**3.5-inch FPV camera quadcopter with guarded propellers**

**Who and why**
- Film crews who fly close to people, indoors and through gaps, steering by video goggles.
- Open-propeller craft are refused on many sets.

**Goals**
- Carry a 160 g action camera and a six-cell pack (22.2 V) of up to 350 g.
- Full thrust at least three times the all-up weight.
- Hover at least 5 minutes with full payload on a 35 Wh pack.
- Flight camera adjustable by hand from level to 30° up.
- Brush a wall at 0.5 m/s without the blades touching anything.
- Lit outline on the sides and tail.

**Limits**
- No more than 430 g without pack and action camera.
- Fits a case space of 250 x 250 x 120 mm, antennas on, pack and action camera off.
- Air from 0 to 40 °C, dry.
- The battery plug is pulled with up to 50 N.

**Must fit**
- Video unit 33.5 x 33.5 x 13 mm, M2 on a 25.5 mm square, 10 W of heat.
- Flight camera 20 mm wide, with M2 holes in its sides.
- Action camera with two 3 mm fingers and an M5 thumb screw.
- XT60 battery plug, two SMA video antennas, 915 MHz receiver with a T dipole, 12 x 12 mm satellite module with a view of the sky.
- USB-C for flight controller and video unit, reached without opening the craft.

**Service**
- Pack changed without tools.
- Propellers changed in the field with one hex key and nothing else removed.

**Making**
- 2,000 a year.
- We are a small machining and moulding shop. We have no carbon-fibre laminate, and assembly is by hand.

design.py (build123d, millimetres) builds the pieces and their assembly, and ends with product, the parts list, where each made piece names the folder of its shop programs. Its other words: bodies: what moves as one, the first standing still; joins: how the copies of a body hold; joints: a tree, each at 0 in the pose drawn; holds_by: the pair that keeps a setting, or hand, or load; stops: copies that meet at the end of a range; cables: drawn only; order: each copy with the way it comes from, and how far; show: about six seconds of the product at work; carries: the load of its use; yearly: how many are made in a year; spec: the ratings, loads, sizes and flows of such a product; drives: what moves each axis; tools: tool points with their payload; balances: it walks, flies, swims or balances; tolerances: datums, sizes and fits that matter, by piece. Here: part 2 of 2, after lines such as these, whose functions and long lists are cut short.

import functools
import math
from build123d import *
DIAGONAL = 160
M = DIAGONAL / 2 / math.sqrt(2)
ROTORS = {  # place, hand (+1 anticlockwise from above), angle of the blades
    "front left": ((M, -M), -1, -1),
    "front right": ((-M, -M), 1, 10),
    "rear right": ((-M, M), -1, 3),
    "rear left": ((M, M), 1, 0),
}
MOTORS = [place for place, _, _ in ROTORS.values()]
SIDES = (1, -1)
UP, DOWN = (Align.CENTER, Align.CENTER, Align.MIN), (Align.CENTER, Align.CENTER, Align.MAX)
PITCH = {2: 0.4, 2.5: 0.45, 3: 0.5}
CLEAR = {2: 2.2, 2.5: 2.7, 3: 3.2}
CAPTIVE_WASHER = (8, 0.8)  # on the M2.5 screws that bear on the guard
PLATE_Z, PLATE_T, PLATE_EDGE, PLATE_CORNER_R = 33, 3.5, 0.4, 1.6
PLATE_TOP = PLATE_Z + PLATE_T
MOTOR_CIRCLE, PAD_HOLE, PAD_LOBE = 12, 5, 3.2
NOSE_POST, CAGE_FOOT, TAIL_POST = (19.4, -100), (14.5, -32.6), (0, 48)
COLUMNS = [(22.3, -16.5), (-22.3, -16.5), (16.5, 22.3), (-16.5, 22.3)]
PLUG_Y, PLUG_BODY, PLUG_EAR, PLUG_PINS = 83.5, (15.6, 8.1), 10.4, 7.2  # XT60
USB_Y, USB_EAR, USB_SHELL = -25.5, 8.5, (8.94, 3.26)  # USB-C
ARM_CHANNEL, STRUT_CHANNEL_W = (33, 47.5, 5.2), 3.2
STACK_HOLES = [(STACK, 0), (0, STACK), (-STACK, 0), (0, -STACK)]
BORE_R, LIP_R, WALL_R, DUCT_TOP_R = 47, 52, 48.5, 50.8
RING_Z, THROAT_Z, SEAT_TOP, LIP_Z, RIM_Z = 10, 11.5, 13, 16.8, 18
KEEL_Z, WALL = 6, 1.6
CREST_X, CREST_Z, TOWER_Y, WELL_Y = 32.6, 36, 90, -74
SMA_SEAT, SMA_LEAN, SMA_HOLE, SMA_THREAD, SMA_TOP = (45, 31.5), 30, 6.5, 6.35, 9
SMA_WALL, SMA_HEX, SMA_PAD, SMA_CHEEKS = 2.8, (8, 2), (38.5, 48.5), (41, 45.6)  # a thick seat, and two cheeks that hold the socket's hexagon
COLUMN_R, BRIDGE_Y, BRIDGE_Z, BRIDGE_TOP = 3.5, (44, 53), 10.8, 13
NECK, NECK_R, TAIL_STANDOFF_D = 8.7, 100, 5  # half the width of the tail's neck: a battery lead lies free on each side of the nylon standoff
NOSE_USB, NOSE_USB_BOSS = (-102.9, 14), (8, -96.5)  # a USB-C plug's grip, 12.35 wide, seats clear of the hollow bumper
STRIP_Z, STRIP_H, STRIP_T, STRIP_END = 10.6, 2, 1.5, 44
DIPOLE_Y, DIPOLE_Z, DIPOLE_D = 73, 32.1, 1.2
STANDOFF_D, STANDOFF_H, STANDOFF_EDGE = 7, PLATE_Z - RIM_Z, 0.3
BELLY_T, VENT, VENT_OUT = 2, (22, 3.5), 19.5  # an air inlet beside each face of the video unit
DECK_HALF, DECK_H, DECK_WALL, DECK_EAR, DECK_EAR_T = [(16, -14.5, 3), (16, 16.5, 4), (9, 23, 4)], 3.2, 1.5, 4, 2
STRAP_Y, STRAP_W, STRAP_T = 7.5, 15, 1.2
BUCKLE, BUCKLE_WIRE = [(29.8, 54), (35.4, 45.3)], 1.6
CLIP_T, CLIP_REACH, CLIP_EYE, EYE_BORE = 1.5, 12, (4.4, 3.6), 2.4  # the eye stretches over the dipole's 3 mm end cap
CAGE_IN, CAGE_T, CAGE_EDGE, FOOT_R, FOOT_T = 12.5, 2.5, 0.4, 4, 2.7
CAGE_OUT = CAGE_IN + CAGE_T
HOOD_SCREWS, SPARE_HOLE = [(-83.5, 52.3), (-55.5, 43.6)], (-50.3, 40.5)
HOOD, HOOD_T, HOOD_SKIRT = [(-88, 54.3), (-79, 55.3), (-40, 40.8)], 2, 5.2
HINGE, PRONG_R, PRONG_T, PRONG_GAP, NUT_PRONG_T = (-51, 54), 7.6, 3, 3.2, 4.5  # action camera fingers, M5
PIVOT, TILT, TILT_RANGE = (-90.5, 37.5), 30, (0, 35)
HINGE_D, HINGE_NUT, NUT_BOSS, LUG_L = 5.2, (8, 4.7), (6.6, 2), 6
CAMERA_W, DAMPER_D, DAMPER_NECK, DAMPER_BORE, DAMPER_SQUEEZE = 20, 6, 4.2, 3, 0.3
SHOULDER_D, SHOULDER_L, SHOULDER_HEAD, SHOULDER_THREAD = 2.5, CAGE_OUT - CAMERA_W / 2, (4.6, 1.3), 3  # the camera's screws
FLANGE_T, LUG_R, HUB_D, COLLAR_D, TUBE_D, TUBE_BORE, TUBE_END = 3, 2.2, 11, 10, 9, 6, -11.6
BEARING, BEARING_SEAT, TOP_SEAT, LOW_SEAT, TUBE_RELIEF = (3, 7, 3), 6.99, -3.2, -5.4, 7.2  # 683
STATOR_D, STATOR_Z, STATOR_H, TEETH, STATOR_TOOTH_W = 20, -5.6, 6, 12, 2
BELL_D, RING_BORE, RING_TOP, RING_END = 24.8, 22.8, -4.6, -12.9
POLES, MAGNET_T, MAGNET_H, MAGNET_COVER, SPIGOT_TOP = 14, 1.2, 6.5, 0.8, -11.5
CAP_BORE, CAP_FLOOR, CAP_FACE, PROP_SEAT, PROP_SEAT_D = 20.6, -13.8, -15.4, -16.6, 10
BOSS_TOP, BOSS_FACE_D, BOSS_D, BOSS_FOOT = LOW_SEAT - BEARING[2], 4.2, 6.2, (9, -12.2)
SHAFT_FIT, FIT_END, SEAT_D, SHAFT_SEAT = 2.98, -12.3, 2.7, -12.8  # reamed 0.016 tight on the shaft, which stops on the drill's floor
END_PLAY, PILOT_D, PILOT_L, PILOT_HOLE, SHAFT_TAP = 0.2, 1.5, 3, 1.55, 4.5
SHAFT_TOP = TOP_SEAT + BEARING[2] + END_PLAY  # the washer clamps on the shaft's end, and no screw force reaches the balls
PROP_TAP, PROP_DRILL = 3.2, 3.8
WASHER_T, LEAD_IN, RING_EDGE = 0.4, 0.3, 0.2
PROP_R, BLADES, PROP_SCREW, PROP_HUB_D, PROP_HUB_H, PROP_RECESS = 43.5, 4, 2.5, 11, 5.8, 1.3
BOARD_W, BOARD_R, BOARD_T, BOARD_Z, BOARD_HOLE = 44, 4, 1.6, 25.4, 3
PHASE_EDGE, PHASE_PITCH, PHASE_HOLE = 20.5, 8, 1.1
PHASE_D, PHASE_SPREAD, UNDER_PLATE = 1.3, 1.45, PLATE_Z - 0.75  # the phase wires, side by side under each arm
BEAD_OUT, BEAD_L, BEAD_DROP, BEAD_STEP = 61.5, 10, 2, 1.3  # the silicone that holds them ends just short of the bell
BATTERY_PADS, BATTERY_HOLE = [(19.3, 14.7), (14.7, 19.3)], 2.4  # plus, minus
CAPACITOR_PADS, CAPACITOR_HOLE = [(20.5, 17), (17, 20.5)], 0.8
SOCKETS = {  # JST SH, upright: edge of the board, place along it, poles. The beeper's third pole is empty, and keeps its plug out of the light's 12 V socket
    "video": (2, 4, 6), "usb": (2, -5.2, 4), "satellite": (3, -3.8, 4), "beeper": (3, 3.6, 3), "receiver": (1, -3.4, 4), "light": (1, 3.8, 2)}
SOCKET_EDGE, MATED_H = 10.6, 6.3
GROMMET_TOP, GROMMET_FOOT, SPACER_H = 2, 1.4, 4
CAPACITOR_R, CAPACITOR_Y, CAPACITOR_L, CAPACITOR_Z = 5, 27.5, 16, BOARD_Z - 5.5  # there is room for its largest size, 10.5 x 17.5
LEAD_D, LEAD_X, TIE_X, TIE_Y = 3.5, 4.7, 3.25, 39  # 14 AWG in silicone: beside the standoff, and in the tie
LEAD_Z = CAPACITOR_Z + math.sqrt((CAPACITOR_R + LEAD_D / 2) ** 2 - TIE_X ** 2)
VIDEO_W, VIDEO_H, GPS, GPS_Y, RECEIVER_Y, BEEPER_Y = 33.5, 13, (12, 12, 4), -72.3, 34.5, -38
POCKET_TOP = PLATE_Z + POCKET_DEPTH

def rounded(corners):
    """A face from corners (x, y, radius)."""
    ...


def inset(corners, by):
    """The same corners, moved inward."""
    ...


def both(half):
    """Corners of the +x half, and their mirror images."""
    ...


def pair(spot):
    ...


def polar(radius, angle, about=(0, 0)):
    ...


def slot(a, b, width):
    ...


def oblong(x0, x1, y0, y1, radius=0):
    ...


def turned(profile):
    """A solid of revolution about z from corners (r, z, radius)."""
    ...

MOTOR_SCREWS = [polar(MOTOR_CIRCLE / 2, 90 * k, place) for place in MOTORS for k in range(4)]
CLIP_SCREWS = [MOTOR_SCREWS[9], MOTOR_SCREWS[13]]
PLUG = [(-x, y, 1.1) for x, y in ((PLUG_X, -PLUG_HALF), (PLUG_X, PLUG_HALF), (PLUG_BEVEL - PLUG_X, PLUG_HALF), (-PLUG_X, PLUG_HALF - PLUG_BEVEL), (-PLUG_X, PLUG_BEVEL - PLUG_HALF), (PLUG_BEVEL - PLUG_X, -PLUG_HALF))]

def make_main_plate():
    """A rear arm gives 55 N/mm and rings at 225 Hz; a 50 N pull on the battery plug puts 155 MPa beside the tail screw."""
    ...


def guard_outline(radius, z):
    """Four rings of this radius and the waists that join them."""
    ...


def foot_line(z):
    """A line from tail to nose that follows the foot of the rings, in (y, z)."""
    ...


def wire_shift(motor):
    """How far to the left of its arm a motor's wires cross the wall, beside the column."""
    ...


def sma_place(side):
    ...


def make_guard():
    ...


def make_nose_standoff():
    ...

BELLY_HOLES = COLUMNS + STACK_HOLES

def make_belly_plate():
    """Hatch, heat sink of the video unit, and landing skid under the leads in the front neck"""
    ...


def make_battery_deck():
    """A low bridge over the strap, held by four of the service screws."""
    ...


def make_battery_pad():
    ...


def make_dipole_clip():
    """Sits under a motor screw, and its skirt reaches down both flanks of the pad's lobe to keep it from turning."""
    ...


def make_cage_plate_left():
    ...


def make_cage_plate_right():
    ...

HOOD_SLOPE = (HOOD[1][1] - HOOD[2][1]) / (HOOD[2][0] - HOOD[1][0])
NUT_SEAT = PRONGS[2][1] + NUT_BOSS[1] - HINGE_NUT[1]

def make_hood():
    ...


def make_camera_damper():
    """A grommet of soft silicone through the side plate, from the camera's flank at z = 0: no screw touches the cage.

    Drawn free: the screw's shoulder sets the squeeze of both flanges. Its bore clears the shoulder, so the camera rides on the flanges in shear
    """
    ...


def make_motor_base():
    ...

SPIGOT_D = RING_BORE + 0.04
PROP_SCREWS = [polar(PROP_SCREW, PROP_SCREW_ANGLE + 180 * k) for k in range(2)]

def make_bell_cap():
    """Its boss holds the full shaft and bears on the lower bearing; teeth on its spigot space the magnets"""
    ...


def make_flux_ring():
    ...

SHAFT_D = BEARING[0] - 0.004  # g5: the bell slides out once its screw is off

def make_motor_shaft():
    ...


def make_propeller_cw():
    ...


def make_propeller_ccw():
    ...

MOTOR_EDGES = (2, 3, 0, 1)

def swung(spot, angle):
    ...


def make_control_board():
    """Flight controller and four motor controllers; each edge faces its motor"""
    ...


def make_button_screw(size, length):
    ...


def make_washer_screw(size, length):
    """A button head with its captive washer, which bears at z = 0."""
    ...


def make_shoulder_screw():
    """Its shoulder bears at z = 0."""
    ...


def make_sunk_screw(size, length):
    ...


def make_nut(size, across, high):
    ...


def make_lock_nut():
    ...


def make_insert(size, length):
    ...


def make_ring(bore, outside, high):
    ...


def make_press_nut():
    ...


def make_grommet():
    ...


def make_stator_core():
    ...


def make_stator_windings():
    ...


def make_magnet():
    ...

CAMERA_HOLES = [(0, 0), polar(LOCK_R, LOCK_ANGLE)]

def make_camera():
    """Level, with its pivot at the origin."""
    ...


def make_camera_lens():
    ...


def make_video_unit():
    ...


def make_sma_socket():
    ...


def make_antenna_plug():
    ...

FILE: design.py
def make_antenna():
    with BuildPart() as antenna:
        for z, across in ((58.5, 10), (62.5, 16), (71.5, 16), (75, 11)):
            with BuildSketch(Plane.XY.offset(z)):
                RegularPolygon(across / 2, 8, major_radius=False, rotation=22.5)
        loft(ruled=True)
        add(turned([(0, 14.5), (3.4, 14.5), (3.4, 24, 20), (2.3, 37), (1.7, 38), (1.7, 57), (2.6, 58.5), (0, 58.5)]))
    return antenna.part


def make_dipole():
    reach = M + MOTOR_CIRCLE / 2 + CLIP_REACH
    with BuildPart() as arm:
        with BuildLine() as wire:
            FilletPolyline((2, DIPOLE_Y, DIPOLE_Z), (18, DIPOLE_Y, DIPOLE_Z), (50, reach, PLATE_TOP), (66, reach, PLATE_TOP), radius=12)
        with BuildSketch(Plane(wire.line @ 0, z_dir=(1, 0, 0))):
            Circle(DIPOLE_D / 2)
        sweep()
        add(Pos(0, reach, PLATE_TOP) * Rot(0, 90, 0) * turned([(0, 63), (0.8, 63), (1.5, 66), (1.5, 75, 1.2), (0, 75)]))
    with BuildPart() as dipole:
        with Locations((0, DIPOLE_Y, PLATE_Z)):
            Box(7, 4, 3, align=DOWN)
        add([arm.part, mirror(arm.part, Plane.YZ, mode=Mode.PRIVATE)])
    return dipole.part


def make_battery_plug():
    """XT60 for a panel; z = 0 bears on the plate's underside."""
    with BuildPart() as plug:
        extrude(rounded(PLUG), PLATE_T)
        extrude(rounded(PLUG), -10)
        extrude(slot(*pair((PLUG_EAR, 0)), 5.2), -4)
        extrude(Pos(0, 0, PLATE_T) * rounded(inset(PLUG, 0.9)), -8, mode=Mode.SUBTRACT)
        with Locations(*pair((PLUG_EAR, 0))):
            Hole(1)
        with Locations(*pair((PLUG_PINS / 2, 0))):
            Hole(3.5 / 2)
    return plug.part


def make_plug_pin():
    with BuildPart() as pin:
        add(turned([(0, -13.5), (1.75, -13.5), (1.75, PLATE_T - 0.5, 0.5), (0.7, PLATE_T - 0.5), (0.7, -3), (0, -3)]))
    return pin.part


def usb_shell(length):
    """USB-C receptacle; its mouth lies at z = 0 and looks up."""
    with BuildPart() as shell:
        with BuildSketch():
            SlotOverall(*USB_SHELL)
        extrude(amount=-length)
        with BuildSketch():
            SlotOverall(8.34, 2.56)
            Rectangle(6.7, 0.7, mode=Mode.SUBTRACT)
        extrude(amount=-6.2, mode=Mode.SUBTRACT)
    return shell.part


def make_top_usb():
    with BuildPart() as socket:
        add(Pos(0, 0, PLATE_T) * usb_shell(PLATE_T + 3))
        with Locations((0, 0, -3)):
            Box(2 * USB_EAR + 4, 6, 1, align=DOWN)
        with Locations(*pair((USB_EAR, 0))):
            Cylinder(1.9, 3, align=DOWN)
            Hole(1)
    return socket.part


def make_nose_usb():
    """The top of its board lies at z = 0 and its mouth at y = 0."""
    x, y = NOSE_USB_BOSS[0], NOSE_USB_BOSS[1] - NOSE_USB[0]
    with BuildPart() as socket:
        add(Pos(0, 0, USB_SHELL[1] / 2) * Rot(90, 0, 0) * usb_shell(7.3))
        extrude(rounded(oblong(-x - 2.5, x + 2.5, 2.4, y + 4, 1.5)), -1)
        with Locations(*pair((x, y))):
            Hole(CLEAR[2] / 2)
    return socket.part


def make_module(x, y, high):
    """A small sleeved or shielded board, taped under z = 0."""
    with BuildPart() as module:
        with BuildSketch():
            RectangleRounded(x, y, 1)
        extrude(amount=-high)
    return module.part


def make_capacitor():
    """Lies behind the board's rear corner, and its legs bend up into the board."""
    start, z = CAPACITOR_Y, CAPACITOR_Z
    with BuildPart() as capacitor:
        add(Pos(0, start, z) * Rot(-90, 0, 0) * turned([(0, 0), (CAPACITOR_R, 0, 0.6), (CAPACITOR_R, CAPACITOR_L, 0.6), (0, CAPACITOR_L)]))
        for x, y in (swung(pad, 45) for pad in CAPACITOR_PADS):
            with BuildLine() as leg:
                FilletPolyline((x, start + 0.5, z), (x, y, z), (x, y, BOARD_Z + BOARD_T + 0.5), radius=0.6)
            with BuildSketch(Plane(leg.line @ 0, z_dir=(0, 1, 0))):
                Circle(CAPACITOR_HOLE / 2 - 0.03)
            sweep(path=leg.line)
    return capacitor.part


def make_cable_tie():
    """Binds the capacitor to the two battery leads."""
    top = LEAD_Z + LEAD_D / 2
    loop = both([(CAPACITOR_R, CAPACITOR_Z - CAPACITOR_R, CAPACITOR_R - 0.01), (CAPACITOR_R, top, LEAD_D / 2)])
    with BuildPart() as tie:
        with BuildSketch(Plane.XZ):
            add(rounded(inset(loop, -1)))
            add(rounded(loop), mode=Mode.SUBTRACT)
        extrude(amount=2.5 / 2, both=True)
        with Locations((0, 0, top)):
            Box(4.5, 4.5, 3.5, align=UP)
    return tie.part


def make_silicone_bead():
    """Beds three phase wires in the pocket of an arm that points along x, and keeps them off the bell; it laps over the pocket's rim"""
    half, foot = ARM_CHANNEL[2] / 2, PLATE_Z - BEAD_DROP
    with BuildPart() as bead:
        with BuildSketch(Plane.YZ):
            add(rounded([(-half, foot, 1), (half, foot, 1), (half, POCKET_TOP), (-BEAD_STEP, POCKET_TOP), (-BEAD_STEP, PLATE_Z), (-half, PLATE_Z)]))
            with Locations((0, UNDER_PLATE)):
                with GridLocations(PHASE_SPREAD, 0, 3, 1):
                    Circle(PHASE_D / 2, mode=Mode.SUBTRACT)
        extrude(amount=BEAD_L / 2, both=True)
    return bead.part


def make_light_strip():
    with BuildPart() as strip:
        extrude(guard_outline(WALL_R + STRIP_T, 0), RIM_Z, dir=(0, 0, 1))
        extrude(guard_outline(WALL_R, 0), RIM_Z, dir=(0, 0, 1), mode=Mode.SUBTRACT)
        extrude(Plane.YZ * rounded(foot_line(STRIP_Z) + foot_line(STRIP_Z + STRIP_H)[::-1]), 120, both=True, mode=Mode.INTERSECT)
        with Locations((0, -2 * M)):
            Box(2 * STRIP_END, M, 4 * RIM_Z, mode=Mode.SUBTRACT)
    return strip.part


def make_strap():
    low = PLATE_TOP + STRAP_T / 2
    loop = [(-35.5, low, 5), (-33, 50, 18), (-20, 65, 30), (2, 75, 26), (24, 68, 30), (41.5, 50, 9), (32, low, 7)]
    with BuildPart() as strap:
        with BuildSketch(Plane.XZ):
            add(rounded(inset(loop, -STRAP_T / 2)))
            add(rounded(inset(loop, STRAP_T / 2)), mode=Mode.SUBTRACT)
            add(slot(BUCKLE[0], (BUCKLE[0][0] - 3, BUCKLE[0][1] + 10.5), STRAP_T + 0.4))
            with Locations(*BUCKLE):
                Circle(BUCKLE_WIRE / 2 + STRAP_T)
                Circle(BUCKLE_WIRE / 2, mode=Mode.SUBTRACT)
        extrude(amount=STRAP_W / 2, both=True)
    return strap.part


def make_buckle():
    (x0, z0), (x1, z1) = BUCKLE
    length, half = math.hypot(x1 - x0, z1 - z0) / 2, STRAP_W / 2 + 1.6
    lying = Plane(((x0 + x1) / 2, 0, (z0 + z1) / 2), (x1 - x0, 0, z1 - z0), (z0 - z1, 0, x1 - x0))
    path = (lying * rounded(oblong(-length, length, -half, half, 1.5))).outer_wire()
    with BuildPart() as buckle:
        with BuildSketch(Plane(path @ 0, z_dir=path % 0)):
            Circle(BUCKLE_WIRE / 2)
        sweep(path=path)
    return buckle.part


# ================================================================ places

OVER = Rot(180, 0, 0)
MOTOR_PLACES = [Pos(x, y, PLATE_Z) for x, y in MOTORS]
ROTOR_PLACES = [place * Rot(0, 0, angle) for place, (_, _, angle) in zip(MOTOR_PLACES, ROTORS.values())]
BEAD_PLACES = [Rot(0, 0, math.degrees(math.atan2(y, x))) * Pos(BEAD_OUT, 0) * Rot(0, 0, 180 * (x < 0)) for x, y in MOTORS]
CAMERA_PLACE = Pos(0, *PIVOT) * Rot(-TILT, 0, 0)
BOARD_PLACE = Pos(0, 0, BOARD_Z + BOARD_T) * Rot(0, 180, 0) * Rot(0, 0, 45)  # its sockets face the belly hatch
GPS_PLACE = Pos(0, GPS_Y, HOOD[1][1] - HOOD_T - (GPS_Y - HOOD[1][0]) * HOOD_SLOPE) * Rot(-math.degrees(math.atan(HOOD_SLOPE)), 0, 0)
NOSE_USB_Z = NOSE_USB[1] - USB_SHELL[1] / 2
outward = lambda side, x, spot: Pos(side * x, *spot) * Rot(0, side * 90, 0)

if __name__ == "__main__":
    button = {(size, length): make_button_screw(size, length) for size, length in ((2, 4), (2, 5), (2, 6), (2, 7), (2, 8), (3, 10))}
    sunk = {(size, length): make_sunk_screw(size, length) for size, length in ((2, 5), (2, 6), (2, 16), (2.5, 8), (2.5, 12))}
    washer_screw, shoulder_screw = make_washer_screw(2.5, 8), make_shoulder_screw()
    base, cap, flux_ring, shaft, magnet = make_motor_base(), make_bell_cap(), make_flux_ring(), make_motor_shaft(), make_magnet()
    core, windings, washer = make_stator_core(), make_stator_windings(), make_ring(2.1, BOSS_FACE_D, WASHER_T)
    inner_ring, outer_ring = make_ring(BEARING[0], 4.3, BEARING[2]), make_ring(4.7, BEARING[1], BEARING[2])
    clockwise, anticlockwise, bead = make_propeller_cw(), make_propeller_ccw(), make_silicone_bead()
    standoff, damper, clip, grommet, pin, press_nut = make_nose_standoff(), make_camera_damper(), make_dipole_clip(), make_grommet(), make_plug_pin(), make_press_nut()
    spacer, board_nut, large_insert, small_insert = make_ring(2.2, 4, SPACER_H), make_lock_nut(), make_insert(3, 4), make_insert(2, 3)
    sma, sma_washer, sma_nut, antenna_plug, antenna = make_sma_socket(), make_ring(6.4, 9.5, 0.6), make_nut(SMA_THREAD, 8, 1.8), make_antenna_plug(), make_antenna()
    bearing_places = [place * Pos(0, 0, z) for place in MOTOR_PLACES for z in (TOP_SEAT, BOSS_TOP)]
    assembly = Compound(children=[
        make_guard(),  # Guard-1
        Pos(0, 0, PLATE_Z) * make_main_plate(),  # Main plate-1
        make_belly_plate(),  # Belly plate-1
        make_light_strip(),  # Light strip-1
        *[Pos(*spot, RIM_Z) * standoff for spot in pair(NOSE_POST)],  # Nose standoff
        Pos(*TAIL_POST, BRIDGE_TOP) * make_ring(2.5, TAIL_STANDOFF_D, PLATE_Z - BRIDGE_TOP),  # Tail standoff-1
        *[Pos(*spot) * OVER * washer_screw for spot in [*((x, y, RIM_Z - WALL) for x, y in pair(NOSE_POST)), (*TAIL_POST, BRIDGE_Z)]],  # Standoff screw
        *[Pos(*spot, PLATE_Z) * large_insert for spot in COLUMNS],  # Column insert
        *[Pos(*spot, BELLY_T) * OVER * small_insert for spot in COLUMNS],  # Belly insert
        *[Pos(*spot, PLATE_Z) * press_nut for spot in pair(CAGE_FOOT)],  # Press nut
        *[Pos(*spot) * OVER * sunk[2, 5] for spot in BELLY_HOLES],  # Belly screw
        Pos(0, 0, PLATE_TOP) * make_battery_deck(),  # Battery deck-1
        Pos(0, 0, PLATE_TOP + DECK_H) * make_battery_pad(),  # Battery pad-1
        Pos(0, STRAP_Y) * make_strap(),  # Strap-1
        Pos(0, STRAP_Y) * make_buckle(),  # Buckle-1
        *[Pos(*spot, PLATE_TOP + DECK_EAR_T) * button[3, 10] for spot in COLUMNS[:2]],  # Front deck screw
        *[Pos(*spot, PLATE_TOP + DECK_EAR_T) * button[3, 10] for spot in COLUMNS[2:]],  # Rear deck screw
        Pos(*TAIL_POST, PLATE_TOP) * sunk[2.5, 12],  # Tail screw-1
        *[Pos(*spot, PLATE_TOP + FOOT_T) * sunk[2.5, 12] for spot in pair(NOSE_POST)],  # Nose screw
        *[Pos(*spot, PLATE_TOP + FOOT_T) * sunk[2.5, 8] for spot in pair(CAGE_FOOT)],  # Cage screw
        make_cage_plate_left(),  # Cage plate left-1
        make_cage_plate_right(),  # Cage plate right-1
        make_hood(),  # Hood-1
        *[outward(side, CAGE_OUT, spot) * button[2, 8] for side in SIDES for spot in HOOD_SCREWS],  # Hood screw
        Plane.YZ.offset(NUT_SEAT).location * Pos(*HINGE) * make_nut(5, *HINGE_NUT),  # Hinge nut-1
        GPS_PLACE * make_module(*GPS),  # Satellite module-1
        CAMERA_PLACE * make_camera(),  # Camera-1
        CAMERA_PLACE * make_camera_lens(),  # Camera lens-1
        *[CAMERA_PLACE * outward(side, CAMERA_W / 2, spot) * damper for side in SIDES for spot in CAMERA_HOLES],  # Camera damper
        *[CAMERA_PLACE * outward(side, CAMERA_W / 2, spot) * shoulder_screw for side in SIDES for spot in CAMERA_HOLES],  # Camera screw
        *[place * base for place in MOTOR_PLACES],  # Motor base
        *[place * core for place in MOTOR_PLACES],  # Stator core
        *[place * windings for place in MOTOR_PLACES],  # Stator windings
        *[place * outer_ring for place in bearing_places],  # Bearing outer ring
        *[place * inner_ring for place in bearing_places],  # Bearing inner ring
        *[place * shaft for place in ROTOR_PLACES],  # Motor shaft
        *[place * cap for place in ROTOR_PLACES],  # Bell cap
        *[place * flux_ring for place in ROTOR_PLACES],  # Flux ring
        *[place * Rot(0, 0, (k + (1 - MAGNET_COVER) / 2) * 360 / POLES) * magnet for place in ROTOR_PLACES for k in range(POLES)],  # Magnet
        *[place * Pos(0, 0, SHAFT_TOP) * washer for place in ROTOR_PLACES],  # Shaft washer
        *[place * Pos(0, 0, SHAFT_TOP + WASHER_T) * button[2, 4] for place in ROTOR_PLACES],  # Shaft screw
        *[place * Pos(0, 0, PROP_SEAT) * clockwise for place in ROTOR_PLACES[0::2]],  # Propeller CW
        *[place * Pos(0, 0, PROP_SEAT) * anticlockwise for place in ROTOR_PLACES[1::2]],  # Propeller CCW
        *[place * Pos(*spot, PROP_SEAT - PROP_HUB_H + PROP_RECESS) * OVER * button[2, 7] for place in ROTOR_PLACES for spot in PROP_SCREWS],  # Propeller screw
        *[Pos(*spot, PLATE_TOP) * button[2, 6] for spot in MOTOR_SCREWS if spot not in CLIP_SCREWS],  # Motor screw
        *[Pos(*spot, PLATE_TOP) * clip for spot in CLIP_SCREWS],  # Dipole clip
        *[Pos(*spot, PLATE_TOP + CLIP_T) * button[2, 8] for spot in CLIP_SCREWS],  # Clip screw
        make_dipole(),  # Dipole-1
        BOARD_PLACE * make_control_board(),  # Control board-1
        *[Pos(*spot, BOARD_Z) * grommet for spot in STACK_HOLES],  # Board grommet
        *[Pos(*spot, PLATE_Z - SPACER_H) * spacer for spot in STACK_HOLES],  # Board spacer
        *[Pos(*spot, PLATE_TOP) * sunk[2, 16] for spot in STACK_HOLES],  # Board screw
        *[Pos(*spot, BOARD_Z - GROMMET_FOOT) * OVER * board_nut for spot in STACK_HOLES],  # Board nut
        make_capacitor(),  # Capacitor-1
        Pos(0, TIE_Y) * make_cable_tie(),  # Cable tie-1
        *[place * bead for place in BEAD_PLACES],  # Silicone bead
        Pos(0, PLUG_Y, PLATE_Z) * make_battery_plug(),  # Battery plug-1
        *[Pos(*spot, PLATE_Z) * pin for spot in pair((PLUG_PINS / 2, PLUG_Y))],  # Battery plug pin
        Pos(0, USB_Y, PLATE_Z) * make_top_usb(),  # Top USB socket-1
        *[Pos(*spot, PLATE_TOP) * sunk[2, 6] for spot in pair((PLUG_EAR, PLUG_Y)) + pair((USB_EAR, USB_Y))],  # Socket screw
        Pos(0, NOSE_USB[0], NOSE_USB_Z) * make_nose_usb(),  # Nose USB socket-1
        *[Pos(*spot, NOSE_USB_Z - 1) * OVER * button[2, 5] for spot in pair(NOSE_USB_BOSS)],  # Nose socket screw
        Pos(0, RECEIVER_Y, POCKET_TOP) * make_module(10, 14, 3),  # Receiver-1
        Pos(0, BEEPER_Y, POCKET_TOP) * OVER * make_ring(0, 9, 4),  # Beeper-1
        Pos(0, 0, BELLY_T) * make_video_unit(),  # Video unit-1
        *[sma_place(side) * sma for side in SIDES],  # Antenna socket
        *[sma_place(side) * sma_washer for side in SIDES],  # Antenna socket washer
        *[sma_place(side) * Pos(0, 0, 0.6) * sma_nut for side in SIDES],  # Antenna socket nut
        *[sma_place(side) * antenna_plug for side in SIDES],  # Antenna plug
        *[sma_place(side) * antenna for side in SIDES],  # Antenna
    ])


# ================================================================ product

def names(piece, *numbers):
    return [f"{piece}-{n}" for n in numbers]


def every(piece, count):
    return names(piece, *range(1, count + 1))


def thread(size, start, end, male=False, pitch=None):
    return {"male": male, "d": size, "pitch": pitch or PITCH[size], "from": list(start), "to": list(end)}


def fit(diameter, z, band):
    return {"at": [diameter / 2, 0, z], "size": band}


def made(folder, material, finish, *threads):
    return {"folder": folder, "material": material, "finish": finish, **({"threads": list(threads)} if threads else {})}


def unit(name, material, finish, grams, *threads):
    return {"bought": name, "material": material, "finish": finish, "grams": grams, **({"threads": list(threads)} if threads else {})}


def button_m2(length, grams, forming=False):
    name = f"thread-forming button head socket screw M2x{length}" if forming else f"button head socket screw M2x{length} with dry nylon patch"
    return unit(name, "steel", "nickel", grams, thread(2, (0, 0, 0), (0, 0, -length), True, -PITCH[2] if forming else None))


def sunk_m2(length, grams):
    return unit(f"countersunk socket screw M2x{length}, head 3.8, with dry nylon patch", "steel", "blackened steel", grams, thread(2, (0, 0, -0.9), (0, 0, -length), True))


MOTOR_KIT = "frameless outrunner motor 2006, 12 slots, 14 poles, N52H magnets, 0.2 mm laminations, 1960 KV, 6S, 25 A"
CAMERA = "digital FPV camera, 20 mm wide"
STRAP = "hook-and-loop battery strap 15 x 250 with buckle"
XT60 = "XT60 male panel plug, 60 A"
SOCKET = "SMA bulkhead socket with nut, lock washer and coaxial lead"
ANTENNA = "5.8 GHz video antenna, 75 mm, SMA"
SMA_PITCH = 25.4 / 36

PIECES = {
    "Guard": made("guard", "PC", "#3a3835 plastic"),
    "Main plate": made("main_plate", "aluminium 7075-T6", "black anodised"),
    "Belly plate": made("belly_plate", "aluminium 5052-H32", "black anodised"),
    "Nose standoff": made("nose_standoff", "aluminium 6061-T6", "black anodised", thread(2.5, (0, 0, 0), (0, 0, STANDOFF_H))),
    "Battery deck": made("battery_deck", "PA6-GF30", "black plastic"),
    "Battery pad": made("battery_pad", "rubber", "#2a2a2a rubber"),
    "Cage plate left": made("cage_plate_left", "aluminium 7075-T6", "black anodised"),
    "Cage plate right": made("cage_plate_right", "aluminium 7075-T6", "black anodised"),
    "Hood": made("hood", "PA6-GF30", "#2b2b2b plastic"),
    "Camera damper": made("camera_damper", "silicone", "#303030 rubber"),
    "Dipole clip": made("dipole_clip", "TPU", "black plastic"),
    "Motor base": made("motor_base", "aluminium 7075-T6", "black anodised", *(thread(2, (*polar(MOTOR_CIRCLE / 2, 90 * k), 0), (*polar(MOTOR_CIRCLE / 2, 90 * k), -FLANGE_T)) for k in range(4))),
    "Bell cap": made("bell_cap", "aluminium 7075-T6", "black anodised", *(thread(2, (*spot, PROP_SEAT), (*spot, PROP_SEAT + PROP_TAP)) for spot in PROP_SCREWS)),
    "Flux ring": made("flux_ring", "steel C45", "blackened steel"),
    "Motor shaft": made("motor_shaft", "stainless steel 420", "stainless steel", thread(2, (0, 0, SHAFT_TOP), (0, 0, SHAFT_TOP - SHAFT_TAP))),
    "Propeller CW": made("propeller_cw", "PC", "#b4b4b6 plastic"),
    "Propeller CCW": made("propeller_ccw", "PC", "#b4b4b6 plastic"),
    "Control board": made("control_board", "FR4", "black plastic"),
    "Stator core": unit(MOTOR_KIT, "silicon steel, epoxy coated", "#2f6b45 paint", 6.7),
    "Stator windings": unit(MOTOR_KIT, "copper", "copper", 3.2),
    "Magnet": unit(MOTOR_KIT, "neodymium", "nickel", 0.23),
    "Bearing outer ring": {"bought": "BEARING 683"},
    "Bearing inner ring": {"bought": "BEARING 683"},
    "Shaft washer": unit("brass washer 2.1 x 4.2 x 0.4", "brass", "brass", 0.04),
    "Shaft screw": button_m2(4, 0.15),
    "Motor screw": button_m2(6, 0.2),
    "Clip screw": button_m2(8, 0.25),
    "Propeller screw": button_m2(7, 0.22),
    "Camera screw": unit("shoulder screw M2x3, shoulder 2.5 x 5, head 4.6, with dry nylon patch", "steel", "nickel", 0.4, thread(2, (0, 0, 0), (0, 0, -SHOULDER_THREAD), True)),
    "Hood screw": button_m2(8, 0.25, True),
    "Nose socket screw": button_m2(5, 0.18, True),
    "Belly screw": sunk_m2(5, 0.15),
    "Socket screw": sunk_m2(6, 0.17),
    "Board screw": sunk_m2(16, 0.4),
    # Liquid thread lock cracks polycarbonate, and none is used: the ISO screws too come with a dry nylon patch. Those that bear on the guard take 0.2 N m, 9 MPa under their washers.
    "Standoff screw": unit("button head socket screw M2.5x8 with captive washer 8 x 0.8 and dry nylon patch", "steel", "zinc steel", 0.7, thread(2.5, (0, 0, 0), (0, 0, CAPTIVE_WASHER[1] - 8), True)),
    "Front deck screw": {"bought": "ISO7380 M3x10", "finish": "nickel"},
    "Rear deck screw": {"bought": "ISO7380 M3x10", "finish": "blackened steel"},
    "Tail screw": {"bought": "ISO10642 M2.5x12", "finish": "blackened steel"},
    "Cage screw": {"bought": "ISO10642 M2.5x8", "finish": "zinc steel"},
    "Nose screw": {"bought": "ISO10642 M2.5x12", "finish": "blackened steel"},
    "Column insert": {"bought": "INSERT M3x4"},

    "Tail standoff": unit("round nylon standoff M2.5 x 20, 5 across, tapped through", "PA6", "black plastic", 0.35, thread(2.5, (0, 0, 0), (0, 0, PLATE_Z - BRIDGE_TOP))),
    "Belly insert": {"bought": "INSERT M2x3"},
    "Board nut": {"bought": "ISO10511 M2"},
    "Hinge nut": {"bought": "ISO4032 M5", "finish": "blackened steel"},
    "Press nut": unit("knurled press nut M2.5", "steel", "zinc steel", 0.25, thread(2.5, (0, 0, 2), (0, 0, -1))),
    "Board grommet": unit("silicone grommet M2 for a 3 mm hole", "silicone", "#b02020 rubber", 0.07),
    "Board spacer": unit("nylon spacer 2.2 x 4 x 4", "PA6", "black plastic", 0.04),
    "Camera": unit(CAMERA, "aluminium", "black anodised", 15.5, *(thread(2, (side * CAMERA_W / 2, *spot), (side * (CAMERA_W / 2 - 4), *spot)) for side in SIDES for spot in CAMERA_HOLES)),
    "Camera lens": unit(CAMERA, "glass", "#0c0e14 plastic", 0.5),
    "Video unit": unit("digital video transmitter 7.4 to 26.4 V, 10 W, 25.5 mm pattern", "aluminium", "dark grey anodised", 17, *(thread(2, (*spot, 0), (*spot, 5)) for spot in STACK_HOLES)),
    "Antenna socket": unit(SOCKET, "brass", "gold", 3.2, thread(SMA_THREAD, (0, 0, -SMA_WALL), (0, 0, SMA_TOP), True, SMA_PITCH)),
    "Antenna socket washer": unit(SOCKET, "brass", "gold", 0.2),
    "Antenna socket nut": unit(SOCKET, "brass", "gold", 0.4, thread(SMA_THREAD, (0, 0, 0), (0, 0, 1.8), False, SMA_PITCH)),
    "Antenna plug": unit(ANTENNA, "brass", "gold", 2.6, thread(SMA_THREAD, (0, 0, SMA_TOP - 4.5), (0, 0, SMA_TOP), False, SMA_PITCH)),
    "Antenna": unit(ANTENNA, "PC", "black plastic", 5.4),
    "Dipole": {**unit("868/915 MHz T dipole antenna, sleeved wire", "copper", "black plastic", 2.5), "flexible": True},
    "Receiver": unit("915 MHz radio receiver 5 V 0.1 A", "FR4", "black plastic", 1.2),
    "Satellite module": unit("shielded GNSS module 12 x 12, 5 V 0.05 A", "FR4", "#b9a27a plastic", 2),  # at the front of the hood, with the sky open ahead of the action camera
    "Beeper": unit("magnetic beeper 5 V 0.03 A, 9 mm", "PBT", "black plastic", 0.8),
    "Capacitor": unit("polymer electrolytic capacitor 680 uF 35 V, 10 x 16", "aluminium", "#1c2440 plastic", 2.2),
    "Cable tie": {**unit("cable tie 2.5 x 100, trimmed", "PA6", "black plastic", 0.15), "flexible": True},
    "Silicone bead": unit("neutral-cure silicone adhesive, black", "silicone", "black rubber", 0.18),
    "Battery plug": unit(XT60, "PA6", "black plastic", 2.4, *(thread(2, (*spot, 0), (*spot, -4)) for spot in pair((PLUG_EAR, 0)))),
    "Battery plug pin": unit(XT60, "brass", "gold", 1.3),
    "Top USB socket": unit("USB-C socket on an upright panel board, 5 V", "stainless steel", "stainless steel", 1.6, *(thread(2, (*spot, 0), (*spot, -4)) for spot in pair((USB_EAR, 0)))),
    "Nose USB socket": unit("USB-C socket on an extension board, 5 V", "stainless steel", "stainless steel", 1.4),
    "Light strip": unit("COB LED strip 1.5 mm, 12 V 4 W, self-adhesive", "silicone", "#c9cf62 plastic", 4),
    "Strap": unit(STRAP, "fabric", "#232323 fabric", 5),
    "Buckle": unit(STRAP, "steel", "nickel", 1),
}


def poles(n):
    return names("Magnet", *range((n - 1) * POLES + 1, n * POLES + 1))


def propeller_of(n):
    return f"Propeller {'CW' if n % 2 else 'CCW'}-{(n + 1) // 2}"


def rotor(n):
    return [*(f"{piece}-{n}" for piece in ("Motor shaft", "Bell cap", "Flux ring", "Shaft washer", "Shaft screw")), *poles(n), propeller_of(n),
            *names("Bearing inner ring", 2 * n - 1, 2 * n), *names("Propeller screw", 2 * n - 1, 2 * n)]


def motor_joins(n):
    """Flux ring and outer rings get retaining compound as well as their press fit"""
    return [[f"Stator core-{n}", f"Motor base-{n}", "glue"], [f"Motor shaft-{n}", f"Bell cap-{n}", "press"], [f"Flux ring-{n}", f"Bell cap-{n}", "press"],
            *([magnet, f"Flux ring-{n}", "glue"] for magnet in poles(n)),
            *([ring, f"Motor base-{n}", "press"] for ring in names("Bearing outer ring", 2 * n - 1, 2 * n))]


ABOVE, BELOW, LEFT, RIGHT = [0, 0, 1], [0, 0, -1], [1, 0, 0], [-1, 0, 0]


def put(copies, way=None, travel=20):
    return {"put": [copies] if isinstance(copies, str) else copies, **({"from": way, "travel": travel} if way else {})}


def motor_steps(n):
    """Once its magnets have set, each bell is balanced to G6.3 with putty between them"""
    bearing = lambda k: [f"Bearing outer ring-{k}", f"Bearing inner ring-{k}"]
    bell = [put(f"Bell cap-{n}"), put(f"Motor shaft-{n}", ABOVE), put(f"Flux ring-{n}", ABOVE), put(poles(n), ABOVE)]
    return {"group": f"motor {n}", "steps": [
        put(f"Motor base-{n}"), put(bearing(2 * n), BELOW), put(bearing(2 * n - 1), ABOVE),
        put([f"Stator core-{n}", f"Stator windings-{n}"], BELOW),
        {"group": f"bell {n}", "steps": bell}, put(f"@bell {n}", BELOW), put(f"Shaft washer-{n}", ABOVE), put(f"Shaft screw-{n}", ABOVE)]}


def antenna_axis(side, way=1):
    return [way * side * math.sin(math.radians(SMA_LEAN)), 0, way * math.cos(math.radians(SMA_LEAN))]


CAGE_STEPS = [
    *({"group": f"{hand} side", "steps": [put(f"Cage plate {hand}-1"), put(names("Camera damper", *numbers), way)]} for hand, numbers, way in (("left", (1, 2), LEFT), ("right", (3, 4), RIGHT))),
    put("Hood-1"), put("Hinge nut-1", LEFT), put("Satellite module-1", BELOW), put("@left side", LEFT), put(names("Hood screw", 1, 2), LEFT),
    put(["Camera-1", "Camera lens-1"], RIGHT, 30), put(names("Camera screw", 1, 2), LEFT),
    put("@right side", RIGHT), put(names("Hood screw", 3, 4), RIGHT), put(names("Camera screw", 3, 4), RIGHT)]
TOP_STEPS = [
    put("Main plate-1"), put(every("Press nut", 2), BELOW),
    *(step for n in range(1, 5) for step in (motor_steps(n), put(f"@motor {n}", BELOW))), put(every("Motor screw", 14), ABOVE),
    put(["Battery plug-1", *every("Battery plug pin", 2)], BELOW), put("Top USB socket-1", BELOW), put(every("Socket screw", 4), ABOVE),
    put("Tail standoff-1", BELOW), put("Tail screw-1", ABOVE), put(["Receiver-1", "Beeper-1"], BELOW), put(every("Dipole clip", 2), ABOVE), put(every("Clip screw", 2), ABOVE), {"put": ["Dipole-1"], "in_place": "threaded"},
    put(every("Board screw", 4), ABOVE, 25), put(every("Board spacer", 4), BELOW),
    {"group": "board", "steps": [put("Control board-1"), put(every("Board grommet", 4), ABOVE), put("Capacitor-1", BELOW)]},
    put("@board", BELOW, 25), put(every("Board nut", 4), BELOW), {"put": ["Cable tie-1"], "in_place": "tied"}, {"put": every("Silicone bead", 4), "in_place": "poured"},
    {"group": "cage", "steps": CAGE_STEPS}, put("@cage", ABOVE, 40), put(every("Cage screw", 2), ABOVE)]
ORDER = [
    put("Guard-1"), put(every("Column insert", 4), ABOVE), put(every("Belly insert", 4), BELOW),
    put(every("Nose standoff", 2), ABOVE), put(every("Standoff screw", 2), BELOW),
    {"put": ["Nose USB socket-1"], "path": [[0, 3, 0], [0, 0, -20]]}, put(every("Nose socket screw", 2), BELOW), {"put": ["Light strip-1"], "in_place": "wound"},
    *(step for n, side in enumerate(SIDES, 1) for step in (
        {"put": [f"Antenna socket-{n}"], "path": [[12 * v for v in antenna_axis(side, -1)], [0, 0, -35]]},
        put(f"Antenna socket washer-{n}", antenna_axis(side)), put(f"Antenna socket nut-{n}", antenna_axis(side)))),
    {"group": "top", "steps": TOP_STEPS}, put("@top", ABOVE, 50), put(every("Nose screw", 2), ABOVE), put("Standoff screw-3", BELOW),
    put("Battery deck-1", ABOVE), put(every("Front deck screw", 2) + every("Rear deck screw", 2), ABOVE), put("Battery pad-1", ABOVE), {"put": ["Strap-1", "Buckle-1"], "in_place": "threaded"},
    {"group": "belly", "steps": [put("Belly plate-1"), put("Video unit-1", ABOVE), put(names("Belly screw", 5, 6, 7, 8), BELOW)]},
    put("@belly", BELOW, 25), put(every("Belly screw", 4), BELOW),
    *(put([f"Antenna plug-{n}", f"Antenna-{n}"], antenna_axis(side)) for n, side in enumerate(SIDES, 1)),
    put([propeller_of(n) for n in range(1, 5)], BELOW), put(every("Propeller screw", 8), BELOW)]


def cable(d, finish, corners, start=()):
    """A cable along straight runs, bent round each corner at a little over three diameters; start is its end on the camera."""
    points = [Vector(corner) for corner in corners]
    ways = [(b - a).normalized() for a, b in zip(points, points[1:])]
    through = [("camera", *start)] * bool(start) + [("frame", points[0], ways[0])]
    for here, before, after in zip(points[1:], ways, ways[1:]):
        reach = 3.3 * d * math.tan(math.radians(before.get_angle(after)) / 2)
        through += [("frame", here - before * reach, before), ("frame", here + after * reach, after)]
    through.append(("frame", points[-1], ways[-1]))
    return {"d": d, "finish": finish, "through": [[body, *([round(v, 2) for v in vector] for vector in stop)] for body, *stop in through]}


def toward_edge(edge, out, along, z):
    """A place given from one edge of the board, which hangs face down."""
    x, y = swung((out, along), 45 + 90 * edge)
    return -x, y, z


def phase_wire(motor, n):
    at = functools.partial(toward_edge, MOTOR_EDGES[motor])
    side, beside, pad = PHASE_SPREAD * n, PHASE_SPREAD * n - wire_shift(motor), n * PHASE_PITCH
    return cable(PHASE_D, "black rubber", [at(DIAGONAL / 2 - 6.2, side, PLATE_Z + STATOR_Z + 1.2), at(DIAGONAL / 2 - 12, side, UNDER_PLATE), at(46, side, UNDER_PLATE), at(36, beside, UNDER_PLATE),
                                           at(24.8, beside, UNDER_PLATE), at(PHASE_EDGE, pad, UNDER_PLATE - 0.7), at(PHASE_EDGE, pad, BOARD_Z + 0.5)])


def harness(socket, *onward, spread=(0.7, 0, 0), lower=0.0, empty=0):
    """One 30 AWG wire a pole, red on pin 1, from its plug on the board and then side by side; the last poles may stay empty."""
    edge, along, poles = SOCKETS[socket]
    wires = poles - empty
    order = math.copysign(1, Vector(toward_edge(edge, 0, 1, 0)).dot(Vector(spread)))
    return [cable(0.6, f"{colour} rubber", [*(toward_edge(edge, SOCKET_EDGE, along + (poles - 1) / 2 - k, z) for z in (BOARD_Z, UNDER_SOCKETS - lower)),
                                            *(Vector(corner) + Vector(spread) * order * ((wires - 1) / 2 - k) for corner in onward)])
            for k, colour in enumerate(("red", "black", "white", "grey", "black", "yellow")[:wires])]


def battery_lead(pole, finish):
    """Laid past the nylon standoff and tied on the bench, before the top goes into the guard."""
    x, y, z = toward_edge(0, *BATTERY_PADS[pole], BOARD_Z + BOARD_T + 1.2)
    side = math.copysign(1, x)
    return cable(LEAD_D, finish, [(side * PLUG_PINS / 2, PLUG_Y - 1.5, 21.1), (side * PLUG_PINS / 2, 74, 21.1), (side * LEAD_X, 56, LEAD_Z), (side * LEAD_X, TAIL_POST[1] - 2, LEAD_Z),
                                  (side * TIE_X, TIE_Y + 2, LEAD_Z), (side * TIE_X, TIE_Y - 2.5, LEAD_Z), (x, 28.5, z + 1.4), (x, y, z)])


def antenna_lead(side):
    """110 long, with its slack in a loop in the hollow under the antenna's ramp."""
    loop = [(45, -4.7, 10), (64, -4.7, 10), (64, 4.7, 10), (26.5, 4.7, 10), (10.3, 18.7, 12), (VIDEO_CORNER - 18.7, 18.7, 12)]
    return cable(1.4, "black rubber", [*((sma_place(side) * Pos(0, 0, z)).position for z in (-SMA_WALL - 6, -25)), *((side * x, y, z) for x, y, z in loop)])


def round_video_unit(z):
    """From the front neck along the video unit's right front face."""
    return [(-17, -12, z), (-17, 17 - VIDEO_CORNER, z)]


UNDER_SOCKETS = BOARD_Z - MATED_H - 2  # the wires bend below their plugs, and clear the video unit even where two harnesses cross
VIDEO_CORNER = VIDEO_W / math.sqrt(2)
VIDEO_FOLDS = [(out, UNDER_SOCKETS - 4.05 * fold) for fold, ends in enumerate(((26.8,), (26.8, 19.2), (19.2, 29.8), (29.8, VIDEO_W / 2))) for out in ends]
CAMERA_BACK = (CAMERA_PLACE * Pos(1.2, 14, 0)).position, Vector(0, *polar(1, -TILT))

# Rails
#   Pack    6S battery, 22.2 V (26.1 V at most): 10 A in a hover, 38 A lasting, 63 to 76 A for 5 s. XT60 plug, two 14 AWG silicone leads that touch no metal, shunt, capacitor,
#           SMF28A clamp, and a ceramic at each half bridge. As on all such craft there is no fuse: the processor watches volts and amps, and only the plug isolates
#   12 V    regulator on the board, 0.1 A: the gate drivers alone (0.02 A)
#   12 V    step-down converter on the board, 0.8 A, switched by the processor and proof against a short: the light strip alone (0.33 A)
#   10 V    step-down converter on the board, 2 A: the video unit alone (1 A)
#   5 V     step-down converter on the board, 0.8 A: receiver, satellite module, beeper (0.2 A in all), and the 3.3 V rail
#   3.3 V   regulator on the board from 5 V or USB, 0.3 A: processor, motor controllers, gyro, barometer, log memory
# Loads
#   Motors 1 to 4      each its own FD6288Q driver and six BSZ018N04LS6 (40 V, 1.8 milliohm), three soldered 22 AWG phase wires; sensorless, no brake, no encoder
#   Gyro, barometer    on the board, SPI and I2C
#   Video unit         10 V, a UART and SBUS: six-pole harness; camera cable; two antenna leads; lead of the nose USB socket
#   Receiver           5 V and a UART: four-pole harness; antenna lead to the dipole. Its arming switch or a lost link stops the motors
#   Satellite module   5 V and a UART: four-pole harness
#   Beeper             5 V and an AO3400A low-side switch: two wires in a three-pole plug
#   Light strip        its own converter: two-pole harness
#   Top USB socket     the processor's USB: four-pole harness
# Heat: the propellers draw 2 to 3 l/s in at the belly, over video unit and board, and out through the four duct vents. At 38 A the board loses 7 W and runs 35 K
#   over that air, and so does the video unit with its 10 W. As on all such craft, the video unit stays at low power until the motors are armed
# The five leads of the video unit let the belly hatch down 35 mm, and every plug is reached there. With those of light, camera and video harness pulled, the top lifts off
#   on its seven screws, the tail's from below
CABLES = [
    *(phase_wire(motor, n) for motor in range(4) for n in (-1, 0, 1)),
    battery_lead(0, "red rubber"), battery_lead(1, "black rubber"),
    *harness("video", *(toward_edge(2, out, SOCKETS["video"][1], z) for out, z in VIDEO_FOLDS), spread=toward_edge(2, 0, 0.7, 0)),
    *harness("usb", (5.5, USB_Y - 2.3, UNDER_SOCKETS - 0.7), (5.5, USB_Y - 2.3, PLATE_Z - 4), lower=0.7),
    *harness("satellite", (-2, -40, UNDER_SOCKETS), (-2, GPS_Y + 1.5, UNDER_SOCKETS), (GPS_PLACE * Pos(-2, 3, -GPS[2])).position),
    *harness("beeper", (-8, -22, UNDER_SOCKETS), (-5, -31, 20), (-2, BEEPER_Y + 1, 24), (-2, BEEPER_Y + 1, POCKET_TOP - 4), empty=1),
    *harness("receiver", (7.7, 26.5, UNDER_SOCKETS), (7.7, 26.5, PLATE_Z - 1.5), (3.4, RECEIVER_Y - 7, POCKET_TOP - 2.6), spread=(0.65, 0.5, 0)),
    *harness("light", (10.5, 19, UNDER_SOCKETS), (9, 27, STRIP_Z), (5.6, 40, 8.5), (5.6, 56, 8.5), (0, 72, STRIP_Z + 0.7), (0, TOWER_Y - 3, STRIP_Z + 0.7)),
    cable(2, "black rubber", [(1.5, -68, 24), (1.5, -60, 2), (1.5, -45, 31), (1.5, -32.5, 9.5), *round_video_unit(12.5)], CAMERA_BACK),
    *(antenna_lead(side) for side in SIDES),
    cable(1.6, "black rubber", [(-1.5, NOSE_USB_BOSS[1] + 4, NOSE_USB_Z - 0.5), (-1.5, -89, NOSE_USB_Z - 0.5), (12, -80.5, 10), (-5, -69, 9), (-4, -27.5, 7.5), *round_video_unit(8)]),
    cable(1.1, "black rubber", [(0, DIPOLE_Y - 2, PLATE_Z - 1.5), (0, 63, PLATE_Z - 1.5), (-3.6, 52, PLATE_Z - 1.5), (-3.6, 43, PLATE_Z - 1.5), (-3.6, RECEIVER_Y + 6, POCKET_TOP - 3)])]

SPIN = lambda turns: {f"{name} rotor": 360 * turns for name in ROTORS}

product = {
    "name": "3.5-inch FPV cinewhoop quadcopter",
    "yearly": 2000,
    "pieces": PIECES,
    "bodies": {"frame": ["Guard-1"], **{f"{name} rotor": rotor(n) for n, name in enumerate(ROTORS, 1)},
               "camera": ["Camera-1", "Camera lens-1", *every("Camera damper", 4), *every("Camera screw", 4)]},
    "joins": [*(join for n in range(1, 5) for join in motor_joins(n)),
              *([insert, "Guard-1", "press"] for insert in every("Column insert", 4) + every("Belly insert", 4)),  # knurled, and melted in
              *([nut, "Main plate-1", "press"] for nut in every("Press nut", 2)),  # its knurl cuts into the plate
              *([taped, "Main plate-1", "glue"] for taped in ("Receiver-1", "Beeper-1", "Dipole-1")), ["Satellite module-1", "Hood-1", "glue"],  # double-sided tape
              ["Light strip-1", "Guard-1", "glue"], ["Battery pad-1", "Battery deck-1", "glue"],  # self-adhesive
              *([pin, "Battery plug-1", "press"] for pin in every("Battery plug pin", 2)),  # moulded in by the plug's maker
              *([bead, "Main plate-1", "glue"] for bead in every("Silicone bead", 4)),  # neutral-cure silicone; it is slit to change a motor
              ["Hinge nut-1", "Hood-1", "glue"], ["Capacitor-1", "Control board-1", "solder"], ["Cable tie-1", "Capacitor-1", "tie"]],
    # The action camera's hinge is the empty mount: camera, thumb screw and battery are accessories and are left off
    "joints": [*({"name": f"{name} rotor", "type": "hinge", "on": "frame", "moves": f"{name} rotor", "at": [*place, PLATE_Z], "axis": [0, 0, hand]} for name, (place, hand, _) in ROTORS.items()),
               {"name": "camera tilt", "type": "hinge", "on": "frame", "moves": "camera", "at": [0, *PIVOT], "axis": RIGHT, "range": [end - TILT for end in TILT_RANGE],
                "holds_by": ["Camera damper-2", "Cage plate left-1"]}],
    "stops": [{"joint": "camera tilt", "at": end - TILT, "between": ["Camera damper-2", "Cage plate left-1"]} for end in TILT_RANGE],
    # 4.9 mN m/A: 10 A lasting, 22 A peak. On 22.2 V a rotor reaches 32,000 rpm and 6.9 N at 15.7 A; at 735 g it hovers at 16,500 rpm
    "drives": [{"joint": f"{name} rotor", "by": [f"Stator core-{n}", poles(n)[0]], "rated": 0.049, "peak": 0.108, "speed": 192000, "brake": False} for n, name in enumerate(ROTORS, 1)],
    "tools": [{"on": "Hood-1", "at": [0, *HINGE], "payload_kg": 0.16}],
    "balances": True,
    "carries": [{"on": ["Battery pad-1"], "newtons": 3.5}, {"on": ["Hood-1"], "newtons": 1.6}],
    # The press fits of the bell
    "tolerances": {"Motor shaft": {"features": [fit(SHAFT_D, (BOSS_TOP + FIT_END) / 2, "js5")]},
                   "Bell cap": {"features": [fit(SHAFT_FIT, (BOSS_TOP + FIT_END) / 2, "H6"), fit(SPIGOT_D, (SPIGOT_TOP + RING_END) / 2, "js7")]},
                   "Flux ring": {"features": [fit(RING_BORE, (SPIGOT_TOP + RING_END) / 2, "H7")]}},
    "cables": CABLES,
    "order": ORDER,
    "show": [{"move": {"camera tilt": -TILT}, "seconds": 0.8}, {"light": True, "move": SPIN(1), "seconds": 1.2},
             {"move": {**SPIN(5), "camera tilt": TILT_RANGE[1] - TILT}, "seconds": 2, "steady": True}, {"move": {**SPIN(11), "camera tilt": 0}, "seconds": 2, "steady": True}],
    "spec": {"grams": 385, "volts": 22.2, "watts": 202, "size": [217, 219, None]},
}
